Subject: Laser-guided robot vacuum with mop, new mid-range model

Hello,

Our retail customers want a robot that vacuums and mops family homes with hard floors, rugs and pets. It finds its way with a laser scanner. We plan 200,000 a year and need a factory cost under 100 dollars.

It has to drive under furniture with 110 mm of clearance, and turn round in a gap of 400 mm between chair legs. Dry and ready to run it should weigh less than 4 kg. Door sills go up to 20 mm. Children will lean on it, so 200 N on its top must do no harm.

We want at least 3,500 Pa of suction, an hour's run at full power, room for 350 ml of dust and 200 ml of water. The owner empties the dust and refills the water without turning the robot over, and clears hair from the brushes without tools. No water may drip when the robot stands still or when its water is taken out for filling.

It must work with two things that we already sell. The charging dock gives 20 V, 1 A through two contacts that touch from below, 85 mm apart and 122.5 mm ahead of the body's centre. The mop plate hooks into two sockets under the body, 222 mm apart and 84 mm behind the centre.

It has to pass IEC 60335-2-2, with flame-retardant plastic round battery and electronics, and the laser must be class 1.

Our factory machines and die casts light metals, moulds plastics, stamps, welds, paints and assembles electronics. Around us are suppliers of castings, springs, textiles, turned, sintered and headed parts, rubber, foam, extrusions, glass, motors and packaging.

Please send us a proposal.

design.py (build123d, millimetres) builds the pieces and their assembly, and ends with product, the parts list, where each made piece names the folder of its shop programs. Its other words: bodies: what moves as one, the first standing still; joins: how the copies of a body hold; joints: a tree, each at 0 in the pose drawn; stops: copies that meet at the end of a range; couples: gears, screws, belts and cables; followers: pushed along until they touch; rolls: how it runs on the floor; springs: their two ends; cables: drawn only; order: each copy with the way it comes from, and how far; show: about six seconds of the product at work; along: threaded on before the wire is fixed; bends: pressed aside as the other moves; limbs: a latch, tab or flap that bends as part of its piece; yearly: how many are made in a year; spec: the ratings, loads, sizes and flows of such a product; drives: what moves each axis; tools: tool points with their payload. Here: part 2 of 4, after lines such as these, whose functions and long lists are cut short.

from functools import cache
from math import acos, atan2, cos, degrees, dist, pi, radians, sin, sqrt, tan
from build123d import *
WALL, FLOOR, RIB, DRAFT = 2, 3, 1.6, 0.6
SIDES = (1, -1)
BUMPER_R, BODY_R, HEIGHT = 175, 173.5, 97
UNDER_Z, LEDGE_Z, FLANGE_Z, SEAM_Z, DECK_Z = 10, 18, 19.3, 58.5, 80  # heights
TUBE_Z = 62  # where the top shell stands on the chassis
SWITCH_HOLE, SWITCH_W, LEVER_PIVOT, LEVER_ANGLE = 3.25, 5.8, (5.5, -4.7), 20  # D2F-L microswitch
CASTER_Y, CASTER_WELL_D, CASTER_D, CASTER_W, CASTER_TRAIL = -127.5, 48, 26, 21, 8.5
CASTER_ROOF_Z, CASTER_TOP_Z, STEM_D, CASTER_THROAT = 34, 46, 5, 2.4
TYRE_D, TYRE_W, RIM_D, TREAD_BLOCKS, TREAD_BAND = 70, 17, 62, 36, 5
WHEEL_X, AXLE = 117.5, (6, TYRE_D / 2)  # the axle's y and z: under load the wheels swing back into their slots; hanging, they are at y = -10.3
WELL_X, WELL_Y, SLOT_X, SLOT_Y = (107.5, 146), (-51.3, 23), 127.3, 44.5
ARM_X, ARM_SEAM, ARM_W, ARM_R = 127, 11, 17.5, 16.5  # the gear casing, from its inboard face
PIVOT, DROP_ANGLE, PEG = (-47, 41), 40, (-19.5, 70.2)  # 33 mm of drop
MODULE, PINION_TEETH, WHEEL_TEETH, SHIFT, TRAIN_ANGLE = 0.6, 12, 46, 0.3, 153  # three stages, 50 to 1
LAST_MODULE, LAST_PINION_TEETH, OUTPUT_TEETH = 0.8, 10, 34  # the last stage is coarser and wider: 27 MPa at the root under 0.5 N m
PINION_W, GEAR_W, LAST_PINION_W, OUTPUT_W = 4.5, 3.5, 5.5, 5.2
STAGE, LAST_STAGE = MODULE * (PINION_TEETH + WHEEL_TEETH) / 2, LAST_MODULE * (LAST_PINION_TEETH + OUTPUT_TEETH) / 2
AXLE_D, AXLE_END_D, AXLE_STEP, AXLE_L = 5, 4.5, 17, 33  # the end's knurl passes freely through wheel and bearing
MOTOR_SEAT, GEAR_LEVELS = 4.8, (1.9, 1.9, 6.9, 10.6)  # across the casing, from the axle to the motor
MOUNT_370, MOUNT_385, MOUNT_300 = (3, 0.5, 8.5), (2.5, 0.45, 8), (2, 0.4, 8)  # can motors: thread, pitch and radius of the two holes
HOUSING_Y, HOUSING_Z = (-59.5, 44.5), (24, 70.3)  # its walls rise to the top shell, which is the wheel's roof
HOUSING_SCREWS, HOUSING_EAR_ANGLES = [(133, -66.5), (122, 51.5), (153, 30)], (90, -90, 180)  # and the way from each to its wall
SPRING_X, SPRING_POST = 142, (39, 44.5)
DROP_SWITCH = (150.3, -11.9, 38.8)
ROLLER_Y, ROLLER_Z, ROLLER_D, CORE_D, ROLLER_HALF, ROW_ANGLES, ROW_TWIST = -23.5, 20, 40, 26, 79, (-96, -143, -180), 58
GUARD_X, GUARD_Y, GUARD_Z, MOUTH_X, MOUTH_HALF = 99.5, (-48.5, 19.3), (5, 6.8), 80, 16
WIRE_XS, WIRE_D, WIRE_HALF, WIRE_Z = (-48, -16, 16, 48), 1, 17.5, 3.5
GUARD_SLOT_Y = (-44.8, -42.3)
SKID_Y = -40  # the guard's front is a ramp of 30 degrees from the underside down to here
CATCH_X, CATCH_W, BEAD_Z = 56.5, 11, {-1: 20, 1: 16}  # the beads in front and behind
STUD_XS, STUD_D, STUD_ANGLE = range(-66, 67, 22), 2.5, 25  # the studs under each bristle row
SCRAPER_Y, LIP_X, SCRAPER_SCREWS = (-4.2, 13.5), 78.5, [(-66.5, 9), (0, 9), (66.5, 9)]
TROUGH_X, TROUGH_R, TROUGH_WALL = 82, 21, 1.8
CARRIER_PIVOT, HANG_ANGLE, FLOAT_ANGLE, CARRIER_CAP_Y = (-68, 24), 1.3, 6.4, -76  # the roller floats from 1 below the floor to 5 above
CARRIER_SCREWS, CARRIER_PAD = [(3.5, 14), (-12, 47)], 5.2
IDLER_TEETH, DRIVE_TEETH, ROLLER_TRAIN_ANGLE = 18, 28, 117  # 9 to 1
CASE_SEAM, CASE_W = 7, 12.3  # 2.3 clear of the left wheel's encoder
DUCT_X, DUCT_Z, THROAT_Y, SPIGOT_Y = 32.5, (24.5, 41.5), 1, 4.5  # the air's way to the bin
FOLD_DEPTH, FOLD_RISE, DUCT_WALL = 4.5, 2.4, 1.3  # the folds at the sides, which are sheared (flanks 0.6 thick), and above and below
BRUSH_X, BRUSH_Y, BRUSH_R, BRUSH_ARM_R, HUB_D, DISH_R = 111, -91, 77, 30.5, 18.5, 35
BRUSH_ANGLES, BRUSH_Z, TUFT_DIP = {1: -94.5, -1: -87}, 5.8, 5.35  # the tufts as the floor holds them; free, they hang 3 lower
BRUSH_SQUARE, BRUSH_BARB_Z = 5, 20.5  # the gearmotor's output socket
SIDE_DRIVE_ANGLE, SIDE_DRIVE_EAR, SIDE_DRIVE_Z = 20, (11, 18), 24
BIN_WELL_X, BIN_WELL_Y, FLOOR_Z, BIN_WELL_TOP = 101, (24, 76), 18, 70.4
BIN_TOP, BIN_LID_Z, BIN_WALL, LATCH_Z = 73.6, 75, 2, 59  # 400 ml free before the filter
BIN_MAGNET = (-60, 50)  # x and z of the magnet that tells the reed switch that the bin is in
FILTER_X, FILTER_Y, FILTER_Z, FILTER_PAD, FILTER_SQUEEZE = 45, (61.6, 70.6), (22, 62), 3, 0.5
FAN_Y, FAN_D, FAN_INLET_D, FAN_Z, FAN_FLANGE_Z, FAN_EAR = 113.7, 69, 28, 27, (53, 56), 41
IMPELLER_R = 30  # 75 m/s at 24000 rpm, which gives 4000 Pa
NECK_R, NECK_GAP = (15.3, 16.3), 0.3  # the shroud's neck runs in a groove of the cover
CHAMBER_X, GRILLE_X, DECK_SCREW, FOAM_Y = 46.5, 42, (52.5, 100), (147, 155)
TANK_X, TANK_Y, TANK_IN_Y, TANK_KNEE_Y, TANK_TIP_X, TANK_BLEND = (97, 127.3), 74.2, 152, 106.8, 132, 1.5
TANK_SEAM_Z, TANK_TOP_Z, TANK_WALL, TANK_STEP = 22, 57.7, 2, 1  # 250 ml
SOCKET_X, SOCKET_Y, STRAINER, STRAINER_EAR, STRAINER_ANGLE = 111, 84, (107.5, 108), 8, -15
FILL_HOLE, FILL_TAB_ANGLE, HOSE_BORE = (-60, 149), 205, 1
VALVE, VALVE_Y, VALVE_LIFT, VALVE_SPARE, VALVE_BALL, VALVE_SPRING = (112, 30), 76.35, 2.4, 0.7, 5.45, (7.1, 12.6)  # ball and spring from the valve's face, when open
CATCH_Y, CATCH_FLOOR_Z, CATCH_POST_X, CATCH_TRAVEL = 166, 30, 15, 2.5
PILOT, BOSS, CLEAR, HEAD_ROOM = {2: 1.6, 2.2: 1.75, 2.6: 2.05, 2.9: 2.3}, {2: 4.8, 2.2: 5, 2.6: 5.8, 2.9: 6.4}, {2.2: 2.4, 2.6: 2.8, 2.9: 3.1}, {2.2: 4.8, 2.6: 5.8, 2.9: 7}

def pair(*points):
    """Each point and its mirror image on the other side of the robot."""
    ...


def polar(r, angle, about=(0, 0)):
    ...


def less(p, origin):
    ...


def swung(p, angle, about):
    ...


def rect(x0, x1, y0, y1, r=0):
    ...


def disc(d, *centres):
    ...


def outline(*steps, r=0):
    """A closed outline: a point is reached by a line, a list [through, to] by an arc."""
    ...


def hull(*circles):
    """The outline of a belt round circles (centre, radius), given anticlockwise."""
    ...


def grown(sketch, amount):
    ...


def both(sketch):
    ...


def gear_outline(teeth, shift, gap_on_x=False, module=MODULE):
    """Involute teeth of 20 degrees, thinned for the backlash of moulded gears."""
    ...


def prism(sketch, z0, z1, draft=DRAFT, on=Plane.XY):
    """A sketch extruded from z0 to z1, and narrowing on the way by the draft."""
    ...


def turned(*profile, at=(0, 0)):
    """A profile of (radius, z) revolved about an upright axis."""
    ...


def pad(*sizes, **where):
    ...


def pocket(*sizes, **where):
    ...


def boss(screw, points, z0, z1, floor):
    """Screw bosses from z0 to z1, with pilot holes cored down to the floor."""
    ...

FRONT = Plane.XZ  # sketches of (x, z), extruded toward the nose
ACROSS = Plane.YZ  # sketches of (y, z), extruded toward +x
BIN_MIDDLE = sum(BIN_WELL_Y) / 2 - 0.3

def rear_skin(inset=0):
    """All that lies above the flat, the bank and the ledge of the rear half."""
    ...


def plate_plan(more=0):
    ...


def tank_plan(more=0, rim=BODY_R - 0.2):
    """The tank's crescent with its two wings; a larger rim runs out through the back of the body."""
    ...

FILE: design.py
def make_switch():
    """A subminiature lever switch, 12.8 x 6.5 x 5.8, with its holes 6.5 apart."""
    with BuildPart() as switch:
        pad(rect(-6.4, 6.4, -5, 1.5), 0, SWITCH_W, 0)
        pocket(disc(2, *pair((SWITCH_HOLE, 0))), 0, SWITCH_W, 0)
        pocket(disc(1.3, LEVER_PIVOT), 0.95, SWITCH_W - 0.95, 0)
        with GridLocations(5.08, 1, 3, 1):
            pad(rect(-0.45, 0.45, 1.5, 4.5), 2.7, 3.1, 0)
    return switch.part


def make_switch_lever():
    """Its tip stands 9.4 from the holes, trips the switch at 6.8 and lies flat at 5.3."""
    with BuildPart() as lever:
        with Locations(Location(LEVER_PIVOT, LEVER_ANGLE)):
            pad(disc(1.2) + rect(-12, 0, -0.6, -0.3), 1, SWITCH_W - 1, 0)
    return lever.part


# ---------------------------------------------------------------- caster
def pin_seat():
    """A keyhole, open toward the floor: roller and pin snap out for cleaning."""
    (y, z), half = (CASTER_TRAIL, CASTER_D / 2), CASTER_THROAT / 2
    return disc(2.93, (y, z)) + outline((y - half, z), (y - half, z - 1.2), (y - half - 1.2, z - 4.5), (y + half + 1.2, z - 4.5), (y + half, z - 1.2), (y + half, z))


def make_caster_fork():
    z, half, top = CASTER_D / 2, CASTER_W / 2 + 0.8, CASTER_D + 1.5
    room = rect(-half, half, CASTER_TRAIL - 14.5, 30, 2)
    with BuildPart() as fork:
        add(turned((0, 13), [(13, 15.5), (22.3, 23)], (22.5, top + 1.8), (0, top + 1.8)))
        pad(both(outline((half - 0.5, -7), (half + 2, -5), [(half + 3.6, CASTER_TRAIL), (half + 1.8, 17)], (half - 0.5, 17))), 23, z - 3.3, 3)
        with BuildPart(mode=Mode.SUBTRACT):
            add(turned((0, 14.8), [(12.2, 17.1), (20.5, 23.6)], (20.7, top + 1.8), (0, top + 1.8)))
            pocket(grown(room, 2), 10, top + 1.8, 1)
        pocket(room, 5, top, 1)
        pad(disc(9.5), top + 1, CASTER_ROOF_Z, 1)
        pocket(disc(STEM_D - 0.05), top, CASTER_ROOF_Z, 0)
        pocket(pin_seat(), -25, 25, 0, on=ACROSS)
    return fork.part


def make_caster_roller():
    r, half = CASTER_D / 2, CASTER_W / 2
    with BuildPart() as roller:
        add(turned((1.8, -half), (r - 2.5, -half), [(r, 0), (r - 2.5, half)], (1.8, half), (1.6, 3), (1.6, -3)))
        for side in SIDES:
            pocket(disc(2 * r - 8) - disc(7), side * half, side * 1, 1)
    return roller.part


def make_caster_stem():
    r, length = STEM_D / 2, CASTER_TOP_Z - CASTER_D - 1.5
    with BuildPart() as stem:
        add(turned((0, -1.4), (4, -1.4), (4, 0), (r, 0), (r, length + 0.1), (2, length + 0.1), (2, length + 0.85), (r, length + 0.85), (r, length + 2.2), (r - 0.4, length + 2.6), (0, length + 2.6)))
    return stem.part


# ---------------------------------------------------------------- wheel modules
# Sketched in (y, z) about the arm's pivot; their z runs outboard from the casing's inboard face.
TRAIN = [polar(r, TRAIN_ANGLE, less(AXLE, PIVOT)) for r in (0, LAST_STAGE, LAST_STAGE + STAGE, LAST_STAGE + 2 * STAGE)]  # axle, two gear pins, motor
ARM_LUGS = [polar(ARM_R + 2, 35, TRAIN[0]), polar(ARM_R + 2, TRAIN_ANGLE + 90, TRAIN[1]), polar(ARM_R, TRAIN_ANGLE - 8, TRAIN[3])]
ARM_PEG = less(PEG, PIVOT)


def on_arm(p):
    return p[0] + PIVOT[0], p[1] + PIVOT[1]


def motor_screws(mount, centre, angle):
    return [polar(mount[2], angle + side * 90, centre) for side in SIDES]


def casing_plan(less_r=0):
    """Round the axle, the last gear pin and the motor, with straight flanks."""
    axle, _, gear, motor = TRAIN
    r, up, down = ARM_R - less_r, TRAIN_ANGLE - 90, TRAIN_ANGLE + 90
    lean = degrees(acos(2 / STAGE))
    return outline(polar(r, down, axle), [polar(r, TRAIN_ANGLE + 180, axle), polar(r, up, axle)], polar(r, up, gear),
                   [polar(r, (up + TRAIN_ANGLE - lean) / 2, gear), polar(r, TRAIN_ANGLE - lean, gear)], polar(r - 2, TRAIN_ANGLE - lean, motor),
                   [polar(r - 2, TRAIN_ANGLE, motor), polar(r - 2, TRAIN_ANGLE + lean, motor)], polar(r, TRAIN_ANGLE + lean, gear),
                   [polar(r, (down + TRAIN_ANGLE + lean) / 2, gear), polar(r, down, gear)])


def handed(part, side):
    """The piece for the +x side, or its mirror image."""
    with BuildPart() as piece:
        add(part)
        if side < 0:
            mirror(about=Plane.XZ, mode=Mode.REPLACE)
    return piece.part


def make_wheel_arm(side=1):
    axle, gear_2, gear_1, motor = TRAIN
    with BuildPart() as arm:
        pad(casing_plan() + disc(5.4, *ARM_LUGS) + hull((ARM_PEG, 3.5), (polar(6, TRAIN_ANGLE + 90, ARM_PEG), 3.8)), ARM_SEAM, 0, 1)
        pad(hull(((0, 0), 4.6), (motor, 10)), ARM_SEAM, 1, 1)
        pad(disc(9.4), ARM_SEAM, WELL_X[0] + 1.8 - ARM_X, 1)
        pocket(casing_plan(RIB), ARM_SEAM, RIB, 1)
        # motor seat, gear pin bosses and bearing boss
        pad(disc(27.6, motor), 1, MOTOR_SEAT + RIB, 1)
        pad(disc(7.6, gear_1), 1, GEAR_LEVELS[2] - 0.2, 1)
        pad(disc(5, gear_2), 1, GEAR_LEVELS[1] - 0.2, 0)
        pad(disc(15, axle), 0, -6.5, 1)
        pad(disc(5.4, gear_2), 0, -3.2, 1)
        pocket(disc(24.7, motor), 0, MOTOR_SEAT, 1)
        pocket(disc(10.92, axle), -6.5, -1, 0)
        pocket(disc(9.4, axle), -1, RIB, 2)
        pocket(disc(9, motor) + disc(3.2, *motor_screws(MOUNT_370, motor, TRAIN_ANGLE)), MOTOR_SEAT, MOTOR_SEAT + RIB, 0)
        pocket(disc(1.95, gear_2), -2, RIB + 1, 0)
        pocket(disc(1.95, gear_1), 2, ARM_SEAM, 0)
        pocket(disc(2.96, ARM_PEG), 0, ARM_SEAM - 3, 0)
        pocket(disc(3.4, ARM_PEG), ARM_SEAM, ARM_SEAM - 3, 1)
        pocket(disc(5.4), ARM_SEAM, -14.7, 1)
        pocket(disc(4.2), -14.7, -20, 0)
        pocket(disc(PILOT[2.2], *ARM_LUGS), ARM_SEAM, 1, DRAFT)
    return handed(arm.part, side)


def make_gear_cover(side=1):
    axle, gear_2, gear_1, motor = TRAIN
    inside = ARM_W - 2.1
    with BuildPart() as cover:
        pad(casing_plan(), ARM_SEAM, ARM_W, 1)
        fillet(cover.faces().sort_by(Axis.Z)[-1].edges(), 1.8)
        pad(hull(((0, 0), 4.6), (motor, 10)), ARM_SEAM, ARM_SEAM + 2.5, 0)
        pad(disc(5.4, *ARM_LUGS), ARM_SEAM, ARM_SEAM + 3, 1)
        pad(disc(9.4), ARM_SEAM, WELL_X[1] - 0.5 - ARM_X, 1)
        pocket(disc(HEAD_ROOM[2.2], *ARM_LUGS), ARM_W, ARM_SEAM + 3, 1)
        pocket(casing_plan(RIB), ARM_SEAM, inside, 1)
        # bosses for the axle and the gear pins
        pad(disc(8, axle), inside, ARM_SEAM + 0.5, 1)
        pad(disc(4.8, gear_2), inside, GEAR_LEVELS[1] + LAST_PINION_W + GEAR_W + 0.2, 1)
        pad(disc(4.8, gear_1), inside, GEAR_LEVELS[2] + PINION_W + GEAR_W + 0.2, 0)
        pocket(disc(AXLE_END_D + 0.24, axle), ARM_SEAM, inside, 0.8)
        pocket(disc(2.1, gear_2), 9, 14.1, 0)
        pocket(disc(2.1, gear_1), 9, 16.2, 0)
        pocket(disc(4.4), ARM_SEAM, 20, 0.8)
        pocket(disc(CLEAR[2.2], *ARM_LUGS), ARM_SEAM, 20, 0)
    return handed(cover.part, side)


def make_right_wheel_arm():
    return make_wheel_arm(-1)


def make_right_gear_cover():
    return make_gear_cover(-1)


DROP_SCREW, DROP_PEG = [(DROP_SWITCH[1] + k * SWITCH_HOLE, DROP_SWITCH[2]) for k in SIDES]


def gussets():
    """Two ribs from the edges of a screw's ear to its wall, which lies toward +x."""
    z = HOUSING_Z[0]
    ribs = prism(rect(-3, 6, 3, 4.8) + rect(-3, 6, -4.8, -3), z + 1, z + 18)
    return ribs & prism(outline((-3, z), (6, z), (6, z + 18), (-3, z + 2.5)), -6, 6, 0, on=FRONT)


def make_wheel_housing(side=1):
    """A frame round the wheel and its arm, in the robot's own axes."""
    (x0, x1), (y0, y1), (z0, z1) = WELL_X, HOUSING_Y, HOUSING_Z
    landing = swung(PEG, -DROP_ANGLE, PIVOT)
    post = (SPRING_X, SPRING_POST[0])
    with BuildPart() as housing:
        pad(rect(x0 - 2.4, x1 + 2.4, y0 - 2.4, y1 + 2.4, 5), z0, z1)
        with Locations(*[Location(screw, angle) for screw, angle in zip(HOUSING_SCREWS, HOUSING_EAR_ANGLES)]):
            pad(rect(-4.8, 9, -4.9, 4.9, 1.5), z0, z0 + 2, 0)
            add(gussets())
        pocket(rect(x0, x1, y0, y1, 2.8) - rect(SPRING_X - 4.4, x1 + 9, SPRING_POST[0] - 4.4, y1 + 9, 3), z0, z1, -DRAFT)
        pocket(rect(x0, x1, y0, y1, 2.8), SPRING_POST[1] - 3.2, z1, -DRAFT)
        pad(rect(x0 - 1, x0 + 1.5, PIVOT[0] - 6, PIVOT[0] + 6), z0, PIVOT[1] + 6)
        pad(disc(4.4, post), SPRING_POST[1] - 4, SPRING_POST[1] + 1.5, 1)
        pocket(rect(SPRING_X - 2.2, x1, SPRING_POST[0] - 2.2, y1, 1), z0, SPRING_POST[1] - 6)
        pocket(disc(PILOT[2.2], post), SPRING_POST[1] - 7, z1, 0)
        notch = [(-7.8, 35), (-7.3, 4.6), (3, 4.6), (5.5, 1), (8, -3.7), (29.5, -3.7), (30.2, 35)]  # about the pivot: the motor swings here
        pocket(outline(*map(on_arm, notch)), x0 - 5, x0 + 3, 0, on=ACROSS)
        pocket(rect(x1 - 1, x1 + 5, landing[0], 32), TUBE_Z, z1, -DRAFT)  # under the lid's fins
        pocket(rect(x1 - 1, x1 + 5, PEG[0] - 2, landing[0] + 2.5), landing[1] - 1.55, z1, -DRAFT)  # the peg lands here
        pad(disc(5.2, DROP_SCREW) + disc(4, DROP_PEG), x1 + 1, DROP_SWITCH[0], 1, on=ACROSS)
        pad(disc(1.9, DROP_PEG), DROP_SWITCH[0], DROP_SWITCH[0] + 3, 0, on=ACROSS)
        pocket(disc(PILOT[2], DROP_SCREW), DROP_SWITCH[0], x1 - 1, on=ACROSS)
        pocket(disc(3.96, PIVOT), x0 - 5, x1 + 5, 0, on=ACROSS)
        pocket(disc(CLEAR[2.6], *HOUSING_SCREWS), z0, z0 + 2, 0)
        if side < 0:
            mirror(about=Plane.YZ, mode=Mode.REPLACE)
    return housing.part


def make_right_wheel_housing():
    return make_wheel_housing(-1)


def make_pinion(shaft=2):
    with BuildPart() as pinion:
        pad(gear_outline(PINION_TEETH, SHIFT), 0, PINION_W, 0)
        pocket(disc(shaft - 0.06) & rect(-2, shaft / 2 - 0.3, -2, 2), 0, PINION_W, 0)  # the shaft's flat drives it
    return pinion.part


def make_roller_pinion():
    return make_pinion(2.3)


def make_compound_gear(teeth=PINION_TEETH, module=MODULE, width=PINION_W):
    top = width + GEAR_W
    with BuildPart() as gear:
        pad(gear_outline(WHEEL_TEETH, -SHIFT, True), width, top, 0)
        pad(gear_outline(teeth, SHIFT, module=module), 0, width, 0)
        pocket(disc(22) - disc(6), top, top - 1.7)
        pocket(disc(2.12), 0, top, 0)
    return gear.part


def make_second_gear():
    return make_compound_gear(LAST_PINION_TEETH, LAST_MODULE, LAST_PINION_W)


def make_output_gear():
    with BuildPart() as gear:
        pad(gear_outline(OUTPUT_TEETH, -SHIFT, True, LAST_MODULE), 0, OUTPUT_W, 0)
        pad(disc(8.4), 0, -GEAR_LEVELS[0])
        pad(disc(6.8), -GEAR_LEVELS[0], -1 - GEAR_LEVELS[0], 0)
        pocket(disc(20.5) - disc(8.6), OUTPUT_W, 2.2)
        pocket(disc(AXLE_END_D - 0.05), -4, OUTPUT_W, 0)
    return gear.part


AXLE_PROFILE = [(0, 0), (3.8, 0), (3.8, 1.4), (AXLE_D / 2, 1.4), (AXLE_D / 2, AXLE_STEP - 0.6), (AXLE_END_D / 2, AXLE_STEP),
                (AXLE_END_D / 2, AXLE_L - 0.4), (AXLE_END_D / 2 - 0.4, AXLE_L), (0, AXLE_L)]


def make_axle():  # knurled under the wheel and under the gear
    with BuildPart() as axle:
        add(turned(*AXLE_PROFILE))
    return axle.part


def make_arm_peg():
    """Knurled into the arm; the spring hooks into its groove, and its end lands on the housing."""
    groove = SPRING_X - ARM_X
    with BuildPart() as peg:
        add(turned((0, -0.8), (2.4, -0.8), (2.4, 0), (1.5, 0), (1.5, groove - 0.6), (1.2, groove - 0.6), (1.2, groove + 0.6), (1.5, groove + 0.6), (1.5, 26.5), (1.2, 26.8), (0, 26.8)))
    return peg.part


def rim():
    return prism(disc(RIM_D + 0.2), TYRE_W, 0, 0.8)


def make_wheel():
    r = RIM_D / 2
    with BuildPart() as wheel:
        add(rim())
        pocket(disc(RIM_D - 4.4), TYRE_W, WALL, 1)
        # hub, hair guard and spokes
        pad(disc(21) - disc(17), 1, TYRE_W - 1, 1)
        pad(disc(10.4), 1, 11, 1)
        pad(disc(6.8), 11, 12, 0)
        with PolarLocations(0, 6):
            pad(rect(9.4, r - 1, -0.9, 0.9), 1, TYRE_W - 5, 1)
        pocket(disc(8), 0, 1.4, 0)
        pocket(disc(5.4), 0, 5, 2)
        pocket(disc(4.95), 5, 12, 0)
    return wheel.part


def make_tyre():
    """Moulded over the wheel's rim, to which it bonds."""
    r, band = TYRE_D / 2, ((TYRE_W - TREAD_BAND) / 2, (TYRE_W + TREAD_BAND) / 2)
    with BuildPart() as tyre:
        add(turned((0, 0), (r - 0.6, 0), (r, 1), (r, band[0]), (r - 0.5, band[0]), (r - 0.5, band[1]), (r, band[1]), (r, TYRE_W - 1), (r - 0.6, TYRE_W), (0, TYRE_W)))
        add(rim(), mode=Mode.SUBTRACT)
        with PolarLocations(0, TREAD_BLOCKS):
            pocket(rect(r - 1.2, r + 1, -0.8, 0.8), *band, 0)
        with PolarLocations(0, TREAD_BLOCKS // 2, 180 / TREAD_BLOCKS):
            pocket(rect(r - 1.2, r + 1, -0.8, 0.8), 0, band[0] - 1.5, 0)
        with PolarLocations(0, TREAD_BLOCKS // 2, 540 / TREAD_BLOCKS):
            pocket(rect(r - 1.2, r + 1, -0.8, 0.8), band[1] + 1.5, TYRE_W, 0)
    return tyre.part


def can_motor(d, length, nose, shaft, mount):
    """A brushed can motor with its face at z = 0, a nose, a rear bearing and two tapped holes."""
    with BuildPart() as can:
        pad(disc(d), -length, 0, 0)
        chamfer(can.edges().filter_by(GeomType.CIRCLE), 0.6)
        pad(disc(nose), -length - 1.2, 1.5, 0)
        pocket(disc(shaft + 0.1), -length - 2, 2, 0)
        pocket(disc(mount[0], *pair((mount[2], 0))), -4.2, 0, 0)
    return can.part


def motor_shaft(d, z0, z1):
    """A shaft with a flat for the pinion."""
    with BuildPart() as shaft:
        pad(disc(d), z0, z1, 0)
        pocket(rect(d / 2 - 0.3, 2, -2, 2), z1 - 5, z1, 0)
    return shaft.part


def make_wheel_motor():  # size 370, with the Hall board on its tail
    with BuildPart() as motor:
        add(can_motor(24.4, 30.8, 6.45, 2, MOUNT_370))
        pad(disc(24) - disc(2.1), -33, -32, 0)
        pad(rect(-7, 7, 8, 12), -35.2, -33, 0)
    return motor.part


def make_wheel_motor_shaft():  # with the encoder's magnet disc
    with BuildPart() as rotor:
        add(motor_shaft(2, -35.2, 10.3))
        pad(disc(13), -35.2, -33.6, 0)
    return rotor.part


def coil(outer, wire, length):
    with BuildPart() as spring:
        pad(disc(outer) - disc(outer - 2 * wire), 0, length, 0)
    return spring.part


SPRING_WAY = degrees(atan2(SPRING_POST[1] - PEG[1], SPRING_POST[0] - PEG[0]))
SPRING_START = polar(1.5, SPRING_WAY, PEG)
WHEEL_SPRING_LENGTH = round(dist(PEG, SPRING_POST) - 5.8, 1)


def make_wheel_spring():
    return coil(6, 0.7, WHEEL_SPRING_LENGTH)


# ---------------------------------------------------------------- main roller
# The end plates are sketched in (y, z) about the roller's axis; their z runs outboard from the trough's end.
ROLLER = (ROLLER_Y, ROLLER_Z)
ROLLER_STEPS = (0, MODULE * (DRIVE_TEETH + IDLER_TEETH) / 2, MODULE * (DRIVE_TEETH + 2 * IDLER_TEETH + PINION_TEETH) / 2)
ROLLER_TRAIN = [polar(r, ROLLER_TRAIN_ANGLE) for r in (*ROLLER_STEPS, ROLLER_STEPS[2] + STAGE)]  # roller, idler, compound gear, motor
CASE_LUGS = [polar(18.4, ROLLER_TRAIN_ANGLE + 90, ROLLER_TRAIN[2]), polar(13.4, -5), polar(16.6, ROLLER_TRAIN_ANGLE - 85, ROLLER_TRAIN[3])]
TROUGH_Z = GUARD_Z[1] + 0.05
IDLE_END = 11  # depth of the idle plate's cup


def arch(r, z0, lean=0):
    """The trough's section about the roller's axis: a half circle on two legs that spread by lean."""
    return outline((-r - lean, z0), (r + lean, z0), (r, 0), [(0, r), (-r, 0)])


def under_guard(rise):
    """In (y, z): all that lies under the guard's ramp and sole, when they are raised by rise."""
    (y0, y1), z = GUARD_Y, GUARD_Z[0] + rise
    return outline((y0 - 3, 0), (y1 + 3, 0), (y1 + 3, z), (SKID_Y, z), (y0 - 3, z + (UNDER_Z - GUARD_Z[0]) * (SKID_Y - y0 + 3) / (SKID_Y - y0)))


def skid(rise):
    return prism(under_guard(rise), -110, 110, 0, on=ACROSS)

def under_trough(rise=0):
    """The same up to the trough's lower edge, about the roller's axis."""
    return Location((-ROLLER_Y, -ROLLER_Z)) * under_guard(TROUGH_Z - GUARD_Z[0] + rise)


def throat_section():
    x, top = DUCT_X + 4.7, DUCT_Z[1] + 3.8
    return outline((-x, TROUGH_Z), (x, TROUGH_Z), (x - 0.6, top), (0.6 - x, top))


def throat_window():
    return prism(rect(-DUCT_X, DUCT_X, *DUCT_Z, 3), -THROAT_Y + 2.2, -THROAT_Y - 20, 0, on=FRONT)


def duct_section(more, wider=0):
    return rect(-DUCT_X - more - wider, DUCT_X + more + wider, DUCT_Z[0] - more, DUCT_Z[1] + more, 3 + more)


def carrier_pilots(side):
    return prism(disc(PILOT[2.2], *CARRIER_SCREWS), side * TROUGH_X, side * (TROUGH_X - CARRIER_PAD), on=ACROSS)


def make_roller_carrier():
    axis, outer, low = Location(ROLLER), TROUGH_R + TROUGH_WALL, TROUGH_Z - ROLLER_Z
    with BuildPart() as carrier:
        pad(axis * arch(outer, low, 0.15), -TROUGH_X, TROUGH_X, 0, on=ACROSS)
        pad(throat_section(), -ROLLER_Y, -THROAT_Y, 0, on=FRONT)
        pad(duct_section(1.4), -THROAT_Y, -SPIGOT_Y, on=FRONT)
        # beads for the guard's catches
        for way, top in BEAD_Z.items():
            pad(both(rect(CATCH_X - 8, CATCH_X + 8, ROLLER_Y, ROLLER_Y + way * (outer + 0.75 + (top - TROUGH_Z) * tan(radians(DRAFT))))), TROUGH_Z, top)
        # pads for the end plates' screws
        (y0, z0), (y1, z1) = CARRIER_SCREWS
        pad(both(rect(TROUGH_X - CARRIER_PAD, TROUGH_X + 1, ROLLER_Y + TROUGH_R, y0 + 3.5)), TROUGH_Z, z0 + 3.5, 1)
        pad(both(rect(TROUGH_X - CARRIER_PAD, TROUGH_X + 1, y1 - 3.5, y1 + 3.5)), ROLLER_Z + 10, z1 + 3.5, 1)
        pocket(both(rect(TROUGH_X, TROUGH_X + 2, -60, 20)), TROUGH_Z, HEIGHT, 0)
        pocket(axis * arch(TROUGH_R, low, 0.15), -TROUGH_X, TROUGH_X, 0, on=ACROSS)
        pocket(rect(-DUCT_X - 2.7, DUCT_X + 2.7, ROLLER_Y + 1.8, THROAT_Y - 1.6), TROUGH_Z, DUCT_Z[1] + 2)
        add([throat_window(), skid(TROUGH_Z - GUARD_Z[0]), *map(carrier_pilots, SIDES)], mode=Mode.SUBTRACT)
    return carrier.part


def end_plate():
    """The plate that closes the trough, with its arm and trunnion."""
    (y, z), low = less(CARRIER_PIVOT, ROLLER), TROUGH_Z - ROLLER_Z
    (y0, z0), (y1, z1) = screws = [less(p, ROLLER) for p in CARRIER_SCREWS]
    with BuildPart() as plate:
        pad(outline((-23, low), (y0 + 3.5, low), (y0 + 3.5, z0 + 4), (y1 + 3.5, z1 + 3.5), (y1 - 3.5, z1 + 3.5), (-18, 19), (y, z + 5), [(y - 5, z), (y, z - 5)], (-23, z - 5)) - under_trough(), 0, 2.4, 0)
        pad(disc(5.9, (y, z)), 0, -4.3)
        pocket(disc(2.4, (y, z)), 2.4, -2.8)
        pocket(disc(CLEAR[2.2], *screws), 0, 2.4, 0)
        pocket(disc(HEAD_ROOM[2.2], *screws), 1.8, 2.4, 0)
    return plate.part


def case_plan(less_r=0):
    roller, _, gear, motor = ROLLER_TRAIN
    r = ARM_R - less_r
    return hull((roller, 11.2 - less_r), (gear, r)) + hull((gear, r), (motor, r - 2))


def make_drive_case():
    roller, idler, gear, motor = ROLLER_TRAIN
    with BuildPart() as case:
        add(end_plate())
        pad(case_plan() + disc(5.6, *CASE_LUGS), 0, CASE_SEAM, 1)
        pocket(case_plan(RIB), CASE_SEAM, RIB, 1)
        pad(disc(14, roller), 0, -1.4, 0)
        pad(disc(7.2, idler), 0, -2.7, 0)
        pocket(disc(3.92, idler), -1.8, RIB, 0)
        pocket(disc(9.15, roller) + disc(1.94, gear) + disc(10.1, motor) + disc(2.7, *motor_screws(MOUNT_385, motor, ROLLER_TRAIN_ANGLE)), -2, RIB, 0)
        pocket(disc(PILOT[2.2], *CASE_LUGS), CASE_SEAM, 1, 0)
    return case.part


def make_drive_cover():
    roller, _, gear, _ = ROLLER_TRAIN
    inside = CASE_W - RIB
    with BuildPart() as cover:
        pad(case_plan(), CASE_SEAM, CASE_W, 1)
        pad(disc(5.4, *CASE_LUGS), CASE_SEAM, CASE_SEAM + 2, 0)
        pocket(disc(HEAD_ROOM[2.2] - 0.2, *CASE_LUGS), CASE_W, CASE_SEAM + 2, 1)
        pocket(case_plan(RIB), CASE_SEAM, inside, 1)
        pad(disc(8, roller), inside, CASE_SEAM - 0.5, 1)
        pad(disc(5, gear), inside - 0.6, CASE_W + 0.7, 0)
        pocket(disc(4.15, roller), 6, inside, 0)
        pocket(disc(2.1, gear), 6, CASE_W - 0.25, 0)
        pocket(disc(CLEAR[2.2], *CASE_LUGS), CASE_SEAM, CASE_W, 0)
    return cover.part


def make_idle_plate():
    low = TROUGH_Z - ROLLER_Z
    with BuildPart() as plate:
        add(end_plate())
        pad(arch(TROUGH_R + TROUGH_WALL + 0.1, low - 2), 0, IDLE_END + RIB, 1)
        pocket(arch(TROUGH_R + 0.1, low - 4), 0, IDLE_END, 1)
        pocket(under_trough(), 0, IDLE_END + RIB, 0)
        mirror(about=Plane.XZ, mode=Mode.REPLACE)
    return plate.part


def make_pivot_cap():
    with BuildPart() as cap:
        pad(rect(-3.2, 3.2, -4, CARRIER_PIVOT[0] - CARRIER_CAP_Y + 6, 1.5), 0, 2, 0)
        pocket(disc(CLEAR[2.6]), 0, 2, 0)
    return cap.part


def make_idler():  # sintered bronze soaked in oil, so it is its own bearing: 0.35 MPa m/s of the 1.8 that it bears
    with BuildPart() as gear:
        pad(gear_outline(IDLER_TEETH, -SHIFT, True), 0, 4, 0)
        pocket(disc(4.06), 0, 4, 0)
    return gear.part


def make_drive_gear():
    """Its journal passes through the case and ends in the square that turns the roller."""
    with BuildPart() as gear:
        pad(gear_outline(DRIVE_TEETH, SHIFT), 2, 6, 0)
        pad(disc(9), 2, -2.6)
        pad(rect(-2.9, 2.9, -2.9, 2.9, 0.8), -2.6, -7)
        pad(disc(4), 6, 10, 0)
        pocket(disc(3.4), -7, 3.5)
    return gear.part


def make_roller_motor():  # size 385
    with BuildPart() as motor:
        add(can_motor(27.7, 38, 10, 2.3, MOUNT_385))
        pad(rect(8.5, 13, -3, 3), -41.5, -38, 0)  # its plug
    return motor.part


def make_roller_motor_shaft():
    return motor_shaft(2.3, -39.5, 10.3)


ROW_HALF = ROLLER_HALF - 1.6
ROW_TURNS = [angle + half for angle in ROW_ANGLES for half in (0, 180)]


def stud_places(turn=0):
    """Where a row's studs enter the core. They are parallel, so the row is pressed on in one move; their z points outward."""
    return [Plane((*polar(CORE_D / 2, turn + ROW_TWIST * abs(x) / ROW_HALF), x), (0, 0, 1), (*polar(1, turn + STUD_ANGLE), 0)) for x in STUD_XS]


def make_roller_core():
    with BuildPart() as core:
        pad(disc(CORE_D) - disc(CORE_D - 4), 1.5 - ROLLER_HALF, ROLLER_HALF - 1.5, 0)
        add([prism(disc(STUD_D), 1.5, -4, 0, on=place) for turn in ROW_TURNS for place in stud_places(turn)], mode=Mode.SUBTRACT)
    return core.part


def make_roller_plug():
    """Closes each end of the core: a square socket for the drive, and a bore for the stub axle."""
    with BuildPart() as plug:
        pad(disc(CORE_D + 2), 0, -1.5, 0)
        pad(disc(CORE_D - 4.04), -1.5, -9, 0.8)
        pocket(disc(CORE_D - 7.5), -9, -1.5, 1)
        pad(disc(10.6), -1.5, -6.4, 1)
        pad(disc(6.4), -6.4, -12, 1)
        pocket(rect(-3.08, 3.08, -3.08, 3.08, 0.8), 0, -4.8, 1)
        pocket(disc(2.96), -4, -12, 0)
    return plug.part


def make_bristle_row():
    """A chevron of bristle on its backing, whose studs key it into the core; the guard's wires part it."""
    r0, r1, half = CORE_D / 2 + 0.03, ROLLER_D / 2, ROW_HALF
    tips = [polar(r1 - 1.3 * (k % 2), 14 - k * 28 / 6) for k in range(7)]
    section = outline(polar(r0, -11), [(r0, 0), polar(r0, 11)], *tips).face()
    with BuildPart() as row:
        add(Solid.extrude_linear_with_rotation(section, (0, 0, 0), (0, 0, half), ROW_TWIST))
        pocket(disc(50) - disc(2 * (ROLLER_Z - WIRE_Z - 1.2)), WIRE_XS[2] - 0.9, WIRE_XS[2] + 0.9, 0)
        pocket(disc(50) - disc(2 * (ROLLER_Z - WIRE_Z - 1.2)), WIRE_XS[3] - 0.9, WIRE_XS[3] + 0.9, 0)
        mirror(about=Plane.XY)
        add([prism(disc(STUD_D - 0.05), 1.2, -3, 0, on=place) for place in stud_places()])
    return row.part


def make_bearing_cap():
    """It fills the idle end of the trough and stands on the guard."""
    with BuildPart() as cap:
        pad(arch(TROUGH_R - 0.25, -ROLLER_Z) - under_trough().mirror(Plane.YZ), 0, 5.5)
        pocket(arch(TROUGH_R - 1.9, -ROLLER_Z) - under_trough(1.7).mirror(Plane.YZ), 5.5, 1.6)
        pad(disc(10.4), 1, 5.5)
        pocket(disc(6.93), 1.6, 5.5, 0)
        pocket(disc(5.6), 0, 1.6, 0)
    return cap.part


def make_felt_washer():
    with BuildPart() as felt:
        pad(disc(20) - disc(9.4), 0, 1.5, 0)
    return felt.part


def make_roller_guard():
    (z0, z1), (y0, y1) = GUARD_Z, GUARD_Y
    reach = TROUGH_R + TROUGH_WALL + 0.9  # from the roller's axis to the inside of a catch
    with BuildPart() as guard:
        pad(rect(-GUARD_X, GUARD_X, y0, y1, 1), z0 + 6, z0)
        chamfer(guard.faces().sort_by(Axis.Z)[0].edges().sort_by(Axis.Y)[-1], 0.5)
        pocket(outline((y1 - 5, z0), (y1 + 1, z0), (y1 + 1, z0 + 4.2)), -110, 110, 0, on=ACROSS)
        add(skid(0), mode=Mode.SUBTRACT)
        with BuildPart(mode=Mode.SUBTRACT):
            pad(rect(1.6 - GUARD_X, GUARD_X - 1.6, y0 + 1.3, y1 - 1.6), z0 + 6, z1)
            pocket(outline((y1 - 5.6, z1), (y1, z1), (y1, z1 + 3.9)), -110, 110, 0, on=ACROSS)
            add(skid(z1 - z0), mode=Mode.SUBTRACT)
        pocket(rect(-MOUTH_X, MOUTH_X, ROLLER_Y - MOUTH_HALF, ROLLER_Y + MOUTH_HALF, 0.5), z0, z1, 0)
        # the sunk field before the mouth, and its five slots
        add(prism(rect(-MOUTH_X, MOUTH_X, GUARD_SLOT_Y[0], ROLLER_Y), z0, z0 + 6, 0) & skid(0.3), mode=Mode.SUBTRACT)
        add(prism(rect(-20.5, 20.5, *GUARD_SLOT_Y) + both(rect(22, 48.5, *GUARD_SLOT_Y) + rect(65, MOUTH_X, *GUARD_SLOT_Y)), z0, z0 + 6, 0) & skid(0.8), mode=Mode.SUBTRACT)
        # four catches, each over its window; the front ones have a ramp, which lets go at a pull of 25 N
        pocket(both(rect(CATCH_X - CATCH_W / 2 - 1.2, CATCH_X + CATCH_W / 2 + 1.2, ROLLER_Y + reach + 2, ROLLER_Y + reach - 1)), z1, z0 + 7, 0)
        for way, root in ((-1, z0 + 5.5), (1, z1 - 0.5)):
            inner, bead = ROLLER_Y + way * reach, BEAD_Z[way]
            pocket(both(rect(CATCH_X - CATCH_W / 2, CATCH_X + CATCH_W / 2, inner, inner - way * (5.5 if way < 0 else 2))), z0, z0 + 6, 0)
            hook = outline((inner, root), (inner + way * 1.25, root), (inner + way * 1, bead + 2.6), (inner + way * 0.1, bead + 2.6),
                           (inner - way * 0.7, bead + 0.9), (inner - way * 0.7, bead + (0.6 if way < 0 else 0.05)), (inner - way * 0.12, bead + 0.05))
            for side in SIDES:
                pad(hook, side * (CATCH_X - CATCH_W / 2 + 0.5), side * (CATCH_X + CATCH_W / 2 - 0.5), 0, on=ACROSS)
        # sockets and bosses for the scraper, and the rib behind the bearing cap
        pad(disc(9.8, *SCRAPER_SCREWS), z1 - 0.5, z1 + 1, 0)
        boss(2.2, SCRAPER_SCREWS, z1 + 0.5, z0 + 6.8, z0)
        pocket(disc(7.3, *SCRAPER_SCREWS), z0, z0 + 1.2, 0)
        pad(rect(-TROUGH_X - 5.8, -TROUGH_X - 4.2, ROLLER_Y - 12, ROLLER_Y + 12), z1, z1 + 6)
        pocket(disc(WIRE_D + 0.05, *[(x, ROLLER_Y + k * WIRE_HALF) for x in WIRE_XS for k in SIDES]), z0, z0 + 6, 0)
    return guard.part


WIRE_LEGS, WIRE_CURL = {-1: GUARD_Z[1] + 1.9 - WIRE_Z, 1: GUARD_Z[1] - WIRE_Z}, 0.9  # the front leg ends on the ramp


def make_guard_wire(clinched=True):
    """A staple; its ends are curled over inside the guard."""
    with BuildPart() as wire:
        with BuildLine(ACROSS) as line:
            FilletPolyline((-WIRE_HALF, WIRE_LEGS[-1]), (-WIRE_HALF, 0), (WIRE_HALF, 0), (WIRE_HALF, WIRE_LEGS[1]), radius=1.5)
            for side, leg in WIRE_LEGS.items():
                if clinched:
                    JernArc((side * WIRE_HALF, leg), (0, 1), WIRE_CURL, -side * 180)
                else:
                    Line((side * WIRE_HALF, leg), (side * WIRE_HALF, leg + pi * WIRE_CURL))
        path = line.wire()
        with BuildSketch(Plane(path @ 0, z_dir=path % 0)):
            Circle(WIRE_D / 2)
        sweep(path=path)
    return wire.part


def make_scraper():
    """The strip behind the mouth; it clamps the rubber lip."""
    z, (y0, y1) = GUARD_Z[0], SCRAPER_Y
    with BuildPart() as strip:
        pad(outline((y0, z - 0.9), (y0, z - 2), (y0 + 1, z - 2.6), (y1 - 1.5, z - 2.6), (y1, z - 1.2), (y1, z), (3.2, z), (3.2, z - 0.9)), -MOUTH_X, MOUTH_X, 0, on=ACROSS)
        pad(both(rect(LIP_X + 0.1, MOUTH_X, y0, 4)), z - 1, z, 0)
        pad(disc(7, *SCRAPER_SCREWS), z - 1, z + 1.2, 0)
        pocket(both(outline((MOUTH_X - 3, y0 - 1), (MOUTH_X + 1, y0 - 1), (MOUTH_X + 1, y0 + 4))), z - 2.6, z, 0)
        pocket(disc(HEAD_ROOM[2.2], *SCRAPER_SCREWS), z - 2.6, z - 0.4, 0)
        pocket(disc(CLEAR[2.2], *SCRAPER_SCREWS), z - 1, z + 1.2, 0)
    return strip.part


LIP_SECTION = [(-5.4, GUARD_Z[0]), (-5.4, 0.6), (-4.4, 0.6), (-4.4, GUARD_Z[0] - 1), (3, GUARD_Z[0] - 1), (3, GUARD_Z[0])]


def make_rubber_lip():
    with BuildPart() as lip:
        pad(outline(*LIP_SECTION), -LIP_X, LIP_X, 0, on=ACROSS)
    return lip.part


def bellows(wall, y0, y1):
    """The duct's bore from y0 to y1, or with a wall its outside: a sleeve for the carrier's spigot, three folds and a neck."""
    crest = (FOLD_RISE, FOLD_DEPTH - FOLD_RISE)
    stations = [(y0, 1.25, 0), (SPIGOT_Y + 0.5, 1.25, 0), *[(SPIGOT_Y + 2.4 + 2.4 * k, *((0, 0) if k % 2 else crest)) for k in range(6)], (y1, 0, 0)]
    return Solid.make_loft([duct_section(more + wall, wider).wire().moved(FRONT.offset(-y).location) for y, more, wider in stations], ruled=True)


def make_soft_duct():
    """Bellows of 30 Shore A from the carrier's spigot to the bin, which the roller's lift of 5 shears with about 3 N.
    A groove sits in the well's wall, and the flange behind it seals on the bin."""
    y = BIN_WELL_Y[0]
    with BuildPart() as duct:
        add(bellows(DUCT_WALL, THROAT_Y + 0.2, y))
        pad(duct_section(3), 3.6 - y, 2.3 - y, 0, on=FRONT)
        pad(duct_section(1.6), 2.3 - y, 0.1 - y, 0, on=FRONT)
        pad(duct_section(4.2), 0.1 - y, -1.1 - y, 0, on=FRONT)
        add(bellows(0, 0, y + 2), mode=Mode.SUBTRACT)
    return duct.part


# ---------------------------------------------------------------- side brushes
def make_brush_hub():
    r, z, half, barb = HUB_D / 2, BRUSH_Z - 3.3, BRUSH_SQUARE / 2 - 0.1, BRUSH_BARB_Z
    prong = [(half, z + 1), (half, barb), (half + 0.45, barb + 0.45), (half + 0.45, barb + 0.8), (half - 0.3, barb + 2.5), (0.8, barb + 2.5), (0.8, barb - 9)]
    with BuildPart() as hub:
        add(turned((0, z), (3, z), (3.1, z + 0.5), (3.9, z + 0.5), (4, z), (r - 0.8, z), (r, z + 0.8), (r, z + 1.6), (0, z + 1.6)))
        # ribs and a collar key the arms; the square stem drives, and its two prongs click into the gearmotor
        pad(rect(-6, 6, -0.8, 0.8) + rect(-0.8, 0.8, -6, 6), z + 1.6, UNDER_Z - 1.7, 0)
        pad(disc(9), UNDER_Z - 1.7, UNDER_Z - 0.1, 0)
        pad(outline(*prong, *[(-y, h) for y, h in prong[::-1]]), -half, half, 0, on=ACROSS)
    return hub.part


def make_tuft():
    """A bundle of bristles along x that fans out from its root."""
    length = BRUSH_R - BRUSH_ARM_R
    with BuildPart() as tuft:
        pad(rect(-2.1, 2.1, -0.8, 0.8), -6, 1, 0, on=ACROSS)
        for k in range(-4, 5):
            root, tip = Vector(0.5, 0.44 * k, 0.35 * (-1) ** k), Vector(length - 0.3 * (k % 3), 1.4 * k, 0.3 * (-1) ** k - TUFT_DIP + 0.2)
            add(Solid.make_cylinder(0.32, (tip - root).length, Plane(root, z_dir=tip - root)))
    return tuft.part


TUFT_PLACES = [Rot(Z=a) * Pos(BRUSH_ARM_R, 0, BRUSH_Z) for a in (0, 120, 240)]


def make_brush_arms():
    z0, z1 = BRUSH_Z - 1.7, BRUSH_Z + 1.9
    with BuildPart() as arms:
        pad(disc(HUB_D), z0, UNDER_Z - 0.5, 0)
        with PolarLocations(0, 3):
            pad(outline((6, -4.2), (13, -3.7), (BRUSH_ARM_R, -3), (BRUSH_ARM_R, 3), (13, 3.7), (6, 4.2)), z0, z1, 0)
        add(make_brush_hub(), mode=Mode.SUBTRACT)
        with Locations(*TUFT_PLACES):
            pocket(rect(-2.1, 2.1, -0.8, 0.8), -6, 1, 0, on=ACROSS)
    return arms.part


def make_side_drive():
    """A flat spur gearbox with an upright can motor, along x from its output."""
    x, y = SIDE_DRIVE_EAR
    with BuildPart() as drive:
        pad(hull(((0, 0), 11), ((22, 0), 14)), 18.2, 30, 0)
        pad(hull(((x, -y), 3.6), ((x, y), 3.6)), SIDE_DRIVE_Z, SIDE_DRIVE_Z + 2, 0)
        pad(disc(24.4, (22, 0)), 30, 52, 0)
        pad(disc(6.4, (22, 0)), 52, 53.2, 0)
        pad(rect(28.5, 32.5, -3, 3), 52, 55, 0)  # its plug
        pad(disc(12), 12, 18.2, 0)
        pocket(disc(9.1), 12, 26, 0)
        pocket(disc(CLEAR[2.6], (x, y), (x, -y)), SIDE_DRIVE_Z, SIDE_DRIVE_Z + 2, 0)
    return drive.part


def make_side_drive_shaft():
    """The gearmotor's output, with a square socket that widens for the brush's barbs."""
    half = BRUSH_SQUARE / 2
    with BuildPart() as shaft:
        pad(disc(9), UNDER_Z, 25.9, 0)
        pocket(rect(-half, half, -half, half), UNDER_Z, BRUSH_BARB_Z, 0)
        pocket(rect(-half, half, -half - 0.7, half + 0.7), BRUSH_BARB_Z, BRUSH_BARB_Z + 3.5, 0)
    return shaft.part


# ---------------------------------------------------------------- bin and filter
def bin_plan(less_r=0):
    """The bin at its rim."""
    return rect(less_r + 0.4 - BIN_WELL_X, BIN_WELL_X - 0.4 - less_r, BIN_WELL_Y[0] + 0.4 + less_r, BIN_WELL_Y[1] - 1 - less_r, 10 - less_r)


def bin_windows():
    return [prism(rect(-DUCT_X, DUCT_X, *DUCT_Z, 3), -BIN_WELL_Y[0] - BIN_WALL - 1.2, 0, 0, on=FRONT),
            prism(rect(4 - FILTER_X, FILTER_X - 4, FILTER_Z[0] + 3, FILTER_Z[1] - 7, 3), BIN_WALL + 1.7 - BIN_WELL_Y[1], -100, 0, on=FRONT)]


def latch_pockets():
    return [prism(rect(BIN_MIDDLE - 4.4, BIN_MIDDLE + 4.4, LATCH_Z - 3.2, LATCH_Z), side * (BIN_WELL_X - 1.3), side * 130, 0, on=ACROSS) for side in SIDES]


def make_bin():
    floor = FLOOR_Z + BIN_WALL
    with BuildPart() as box:
        pad(bin_plan(), BIN_TOP, FLOOR_Z)
        pocket(bin_plan(BIN_WALL), BIN_TOP, floor)
        y = FILTER_Y[0] - FILTER_PAD + 2 * FILTER_SQUEEZE
        pad(both(rect(FILTER_X + 0.1, FILTER_X + 2.4, y - 2.2, BIN_WELL_Y[1] - 2.2) + rect(FILTER_X - 3, FILTER_X + 1, y - 2.2, y + 0.1)), floor - 0.5, FILTER_Z[1], 0.5)
        pad(rect(-FILTER_X - 1, FILTER_X + 1, y - 0.5, y + 1) + rect(-FILTER_X - 1, FILTER_X + 1, FILTER_Y[1] - 3, FILTER_Y[1] - 1.5), floor - 0.5, FILTER_Z[0], 0)
        pad(rect(BIN_MAGNET[0] - 0.9, BIN_MAGNET[0] + 0.9, BIN_WELL_Y[0] + 2, BIN_WELL_Y[0] + 6), floor - 0.5, BIN_MAGNET[1] - 3.05, 0.5)  # the magnet stands on it
        add([*bin_windows(), *latch_pockets()], mode=Mode.SUBTRACT)
    return box.part


def latch_windows():
    return [prism(rect(BIN_MIDDLE - 4, BIN_MIDDLE + 4, LATCH_Z, BIN_LID_Z), side * (BIN_WELL_X - 1.2), side * 130, 0, on=ACROSS) for side in SIDES]


def make_bin_lid():
    middle, z, top, x = BIN_MIDDLE + 0.3, BIN_LID_Z, BIN_LID_Z + 1.8, BIN_WELL_X - 0.2
    grips = rect(-22, 22, middle - 21, middle - 9, 4) + rect(-22, 22, middle - 4, middle + 8, 4)
    barb = outline((x + 0.2, LATCH_Z - 3), (x + 0.6, LATCH_Z - 3), (x + 0.6, LATCH_Z), (x - 0.9, LATCH_Z), (x - 0.9, LATCH_Z - 0.6))
    with BuildPart() as lid:
        pad(bin_plan(-1.85), z, top, 0)
        pad(bin_plan(-1.85) - bin_plan(-0.2), z, z - 4)
        pad(rect(-23.5, 23.5, middle - 22.4, middle + 9.5, 5), z, top - 10)
        pocket(grips, top, top - 8.5)  # two finger wells leave the handle between them
        pocket(rect(-21, 21, middle - 7.6, middle - 5.4), top - 10, z)
        pad(rect(-FILTER_X + 4, FILTER_X - 4, FILTER_Y[0] - 0.6, FILTER_Y[0] + 1.6), z, FILTER_Z[1])
        # a latch at each end, which a nail lifts with 8 N
        pad(both(rect(x, x + 1.65, BIN_MIDDLE - 9, BIN_MIDDLE + 9)), z, LATCH_Z - 3)
        pad(both(barb), -BIN_MIDDLE - 4, -BIN_MIDDLE + 4, 0, on=FRONT)
        add(latch_windows(), mode=Mode.SUBTRACT)
    return lid.part


def make_lid_gasket():  # 2 thick, squeezed to 1.4
    with BuildPart() as gasket:
        pad(bin_plan() - bin_plan(3), 0, 2, 0)
    return gasket.part


def make_bin_flap():
    """Bonded along its top edge only: the draught lifts it, and it falls shut when the fan stops."""
    with BuildPart() as flap:
        pad(rect(-DUCT_X - 3, DUCT_X + 3, DUCT_Z[0] - 2, DUCT_Z[1] + 6, 2), 0, 0.5, 0)
    return flap.part


def make_hepa_filter():
    w, (z0, z1) = FILTER_X, FILTER_Z
    with BuildPart() as cassette:
        pad(rect(-w, w, z0, z1) - rect(2 - w, w - 2, z0 + 2, z1 - 2), -FILTER_Y[0], -FILTER_Y[1], 0, on=FRONT)
        folds = [(2 - w + k * (2 * w - 4) / 28, FILTER_Y[k % 2] + (-1) ** k * 1.2) for k in range(29)]
        pad(outline(*[(x, y - 0.6) for x, y in folds], *[(x, y + 0.6) for x, y in folds[::-1]]), z0 + 2, z1 - 2, 0)
    return cassette.part


def make_filter_foam():
    with BuildPart() as foam:
        pad(rect(-FILTER_X, FILTER_X, *FILTER_Z, 1), 0, FILTER_PAD, 0)
    return foam.part


def make_filter_gasket():
    with BuildPart() as gasket:
        pad(rect(-FILTER_X, FILTER_X, *FILTER_Z, 1) - rect(3 - FILTER_X, FILTER_X - 3, FILTER_Z[0] + 3, FILTER_Z[1] - 3, 1), 0, FILTER_PAD, 0)
    return gasket.part


def make_bin_gasket():
    with BuildPart() as gasket:
        pad(rect(-GRILLE_X - 5, GRILLE_X + 5, FLOOR_Z + 1, FILTER_Z[1] + 1, 3) - rect(-GRILLE_X - 0.5, GRILLE_X + 0.5, DUCT_Z[0] - 1.5, SEAM_Z, 2), 0, 2.2, 0)
    return gasket.part


# ---------------------------------------------------------------- fan
FAN_EARS = pair((FAN_EAR, 0))
FAN_MOTOR_SCREWS = [polar(16, a) for a in (90, 210, 330)]
IMPELLER_Z, VANE_PLATE_Z, FAN_BOARD_Z = 40, 42.2, 49


def shroud_z(r):
    """The cone that the shroud and the blades' tips follow."""
    return FAN_Z + 4.4 + (r - FAN_INLET_D / 2) * 0.22


def make_fan_cover():
    r, inlet, top = FAN_D / 2, FAN_INLET_D / 2, FAN_FLANGE_Z[0]
    with BuildPart() as cover:
        lip, groove = NECK_R[0] - NECK_GAP, NECK_R[1] + NECK_GAP
        add(turned((inlet + 0.6, FAN_Z), (groove + 1.2, FAN_Z), (groove + 1.6, shroud_z(groove + 1.6) - 2.8), (r - 3.5, shroud_z(r - 3.5) - 2.8), (r - 0.25, FAN_Z + 8), (r, top),
                   (r - 1.4, top), (r - 1.65, FAN_Z + 8.6), (r - 4.1, shroud_z(r - 4.1) - 1.3), (groove + 0.05, shroud_z(groove) - 1.3),
                   (groove, FAN_Z + 1.3), (lip, FAN_Z + 1.3), (lip - 0.05, FAN_Z + 4.2), (inlet - 0.1, FAN_Z + 4.2), (inlet, FAN_Z + 0.6)))
    return cover.part


def make_impeller():
    """Seven blades, curved backward for turning clockwise as seen from above."""
    r = IMPELLER_R
    with BuildPart() as impeller:
        with PolarLocations(0, 7):
            pad(outline(polar(14.8, 0), [polar(22, 30), polar(r - 0.3, 48)], polar(r - 0.3, 43.5), [polar(22.8, 26), polar(15.6, -5)]), IMPELLER_Z + 0.5, FAN_Z + 4, 1)
        add(turned((0, FAN_Z), (r + 2, FAN_Z), (r + 2, shroud_z(r + 2) + 1), (0, shroud_z(0) + 1)), mode=Mode.SUBTRACT)
        add(turned((0, 34), (3, 34), (5.2, IMPELLER_Z), (r, IMPELLER_Z), (r, IMPELLER_Z + 1.2), (0, IMPELLER_Z + 1.2)))
        pocket(disc(2.96) & rect(-2, 1.2, -2, 2), 34, IMPELLER_Z + 1.2, 0)  # the shaft's flat drives it; the knurl that keeps it on is left out
    return impeller.part


def make_impeller_shroud():
    """Its neck makes a labyrinth with the cover's lip, so that little air runs back to the eye."""
    r, outer = NECK_R
    with BuildPart() as shroud:
        add(turned((r, FAN_Z + 1.9), (outer, FAN_Z + 1.9), (outer + 0.05, shroud_z(outer + 0.05)),
                   (IMPELLER_R, shroud_z(IMPELLER_R)), (IMPELLER_R, shroud_z(IMPELLER_R) + 1), (r + 0.05, shroud_z(r + 0.05) + 1)))
    return shroud.part


def fan_flange():
    return disc(FAN_D + 1) + hull((FAN_EARS[1], 4.5), ((0, 0), 24)) + hull(((0, 0), 24), (FAN_EARS[0], 4.5)) - disc(63)


def make_vane_ring():
    z0, z1 = FAN_FLANGE_Z
    with BuildPart() as ring:
        pad(fan_flange(), z0, z1, 0)
        vane = outline(polar(26, 0), [polar(29.5, 14), polar(32.9, 22)], polar(32.9, 17), [polar(29.9, 10), polar(26, -7)])
        with PolarLocations(0, 8):
            pad(vane, z1, VANE_PLATE_Z + 3, 1)
        pad(disc(54), z1, VANE_PLATE_Z, 1)
        pocket(disc(51), z1, VANE_PLATE_Z + RIB, 1)
        boss(2.2, FAN_MOTOR_SCREWS, VANE_PLATE_Z + 1, FAN_BOARD_Z, VANE_PLATE_Z + 0.95)
        pad(disc(5.4, *FAN_EARS), z1, SEAM_Z, 0)  # sleeves, on which the screws tighten
        pocket(disc(9.1) + disc(CLEAR[2.6], *FAN_EARS), VANE_PLATE_Z, SEAM_Z, 0.5)
    return ring.part


def make_fan_seat():  # 3 thick, squeezed to 2.5
    with BuildPart() as seat:
        pad(fan_flange() - disc(5.5, *FAN_EARS), FAN_FLANGE_Z[1] - 0.25, SEAM_Z + 0.25, 0)
    return seat.part


def make_fan_motor():
    """A brushless outrunner's stator, bearing tower and driver board."""
    with BuildPart() as motor:
        pad(disc(42), FAN_BOARD_Z, FAN_BOARD_Z + 1.2, 0)
        pad(disc(9), VANE_PLATE_Z, 60, 0)
        pad(disc(20), 53, 60, 0)
        pad(rect(-19.5, -15, -5, 5), FAN_BOARD_Z + 1.2, FAN_BOARD_Z + 7, 0)
        pad(disc(5, (17, 4)), FAN_BOARD_Z + 1.2, FAN_BOARD_Z + 8, 0)
        pocket(disc(3.1) + disc(CLEAR[2.2], *FAN_MOTOR_SCREWS), VANE_PLATE_Z, 60, 0)
    return motor.part


def make_fan_rotor():
    with BuildPart() as rotor:
        add(turned((0, 34), (1.5, 34), (1.5, 60.2), (3, 60.2), (3, 61), (10.5, 61), (10.5, 52.5), (13, 52.5), (13, 61.5), (12, 62.5), (4, 62.5), (4, 63.5), (0, 63.5)))
        pocket(rect(1.2, 2, -2, 2), 34, IMPELLER_Z + 1.2, 0)
    return rotor.part


def make_fan_deck():
    """Roof of the fan chamber: the fan hangs under it, its comb guards the intake and its walls lead the air to the grille."""
    x, y, top, ears = CHAMBER_X + 2.4, BIN_WELL_Y[1] + 2.6, SEAM_Z + WALL, [(x, y + FAN_Y) for x, y in FAN_EARS]
    plan = rect(-x, x, y, 200) & disc(2 * 165.5)
    with BuildPart() as deck:
        pad(plan, SEAM_Z, BIN_WELL_TOP)
        pad(both(hull(((x - 2, DECK_SCREW[1]), 4.6), (DECK_SCREW, 4.5))), SEAM_Z, top, 0)
        pad(rect(0.1 - GRILLE_X, GRILLE_X - 0.1, y - 2.3, y + 1), SEAM_Z, BIN_WELL_TOP)
        pocket(rect(1.8 - x, x - 1.8, y + 1.6, 200), top, BIN_WELL_TOP, -DRAFT)
        with GridLocations(8, 1, 10, 1):
            pad(rect(-1.5, 1.5, y - 2.3, y), SEAM_Z, DUCT_Z[0] - 1.4, 0.5)
        pad(both(rect(x - 7, x - 1, FOAM_Y[0] - 1.4, FOAM_Y[0]) + rect(x - 7, x - 1, FOAM_Y[1], FOAM_Y[1] + 1.4)), top - 0.5, BIN_WELL_TOP - 1)
        boss(2.6, ears, top - 0.5, top + 6, SEAM_Z - 0.5)
        pocket(disc(63, (0, FAN_Y)) + disc(CLEAR[2.6], *pair(DECK_SCREW)), SEAM_Z, top, 0)
        pocket(rect(-x - 1, 3 - x, 88, 92), top + 3, BIN_WELL_TOP, -DRAFT)  # for the fan's lead
    return deck.part


def make_exhaust_foam():
    with BuildPart() as foam:
        pad(rect(-CHAMBER_X - 0.5, CHAMBER_X + 0.5, SEAM_Z + WALL, BIN_WELL_TOP + 0.2, 0.5), 0, FOAM_Y[1] - FOAM_Y[0], 0)
    return foam.part


# ---------------------------------------------------------------- water
STRAINER_SCREWS = [polar(side * STRAINER_EAR, STRAINER_ANGLE, STRAINER) for side in SIDES]
STRAINER_Z = 20


def tank_inside(wall):
    return tank_plan(-wall, BODY_R - 0.2 - wall)


def make_tank_base():
    sockets = both(rect(SOCKET_X - 6.3, SOCKET_X + 6.3, TANK_Y - 8, SOCKET_Y + 6.5, 5.5))
    holes = both(rect(SOCKET_X - 3.7, SOCKET_X + 4.3, SOCKET_Y - 5, SOCKET_Y + 4.2, 1.5))
    with BuildPart() as base:
        pad(tank_plan(), TANK_SEAM_Z, UNDER_Z, 1)
        add(rear_skin(), mode=Mode.INTERSECT)
        centre = (BODY_R - 0.25 - TANK_BLEND, LEDGE_Z + TANK_BLEND)
        add(turned((centre[0], LEDGE_Z - 1), (BODY_R + 1, LEDGE_Z - 1), (BODY_R + 1, centre[1] - 0.1), polar(TANK_BLEND, -4, centre), [polar(TANK_BLEND, -45, centre), (centre[0], LEDGE_Z)]), mode=Mode.SUBTRACT)
        pocket(plate_plan(0.6), UNDER_Z, UNDER_Z + WALL + 0.2, 0)  # it rides on the rear plate's edge
        with BuildPart(mode=Mode.SUBTRACT):
            pad(tank_inside(TANK_WALL), TANK_SEAM_Z, UNDER_Z, 1)
            add(rear_skin(TANK_WALL), mode=Mode.INTERSECT)
            pocket(plate_plan(3), UNDER_Z, UNDER_Z + 2 * WALL + 0.2, 0)
            pocket(grown(sockets, RIB), UNDER_Z, UNDER_Z + WALL + 1.2, 0)
            pocket(grown(holes, RIB), UNDER_Z, UNDER_Z + 7, 1)
        pocket(tank_inside(1), TANK_SEAM_Z, TANK_SEAM_Z - TANK_STEP, 0)  # step of the weld
        pocket(sockets, UNDER_Z, UNDER_Z + 1.2, 0)  # for the mop plate's hooks
        pocket(holes, UNDER_Z, UNDER_Z + 5.2, 1)
        add(prism(disc(5.2, *STRAINER_SCREWS), UNDER_Z, STRAINER_Z, 1) & rear_skin(1) - prism(plate_plan(0.7), UNDER_Z, UNDER_Z + 3, 0))
        pocket(disc(PILOT[2.2], *STRAINER_SCREWS), STRAINER_Z, STRAINER_Z - 5.7)
        pocket(disc(10.4, STRAINER) - disc(8, STRAINER) + disc(4.6, STRAINER), UNDER_Z, UNDER_Z + 0.5, 0)
        pocket(disc(10, (0, CATCH_Y + 4.8)) - disc(7.6, (0, CATCH_Y + 4.8)) & disc(2 * BODY_R - 4), LEDGE_Z, LEDGE_Z + 0.5, 0)
    return base.part


def valve_hole():
    return prism(disc(5, VALVE), -TANK_Y - TANK_WALL - 0.5, -50, 0, on=FRONT)


def fill_recess(more=0):
    """For the plug's head and tab, with room for a nail."""
    return hull((FILL_HOLE, 8.2 + more), (polar(16, FILL_TAB_ANGLE, FILL_HOLE), 4.5 + more))
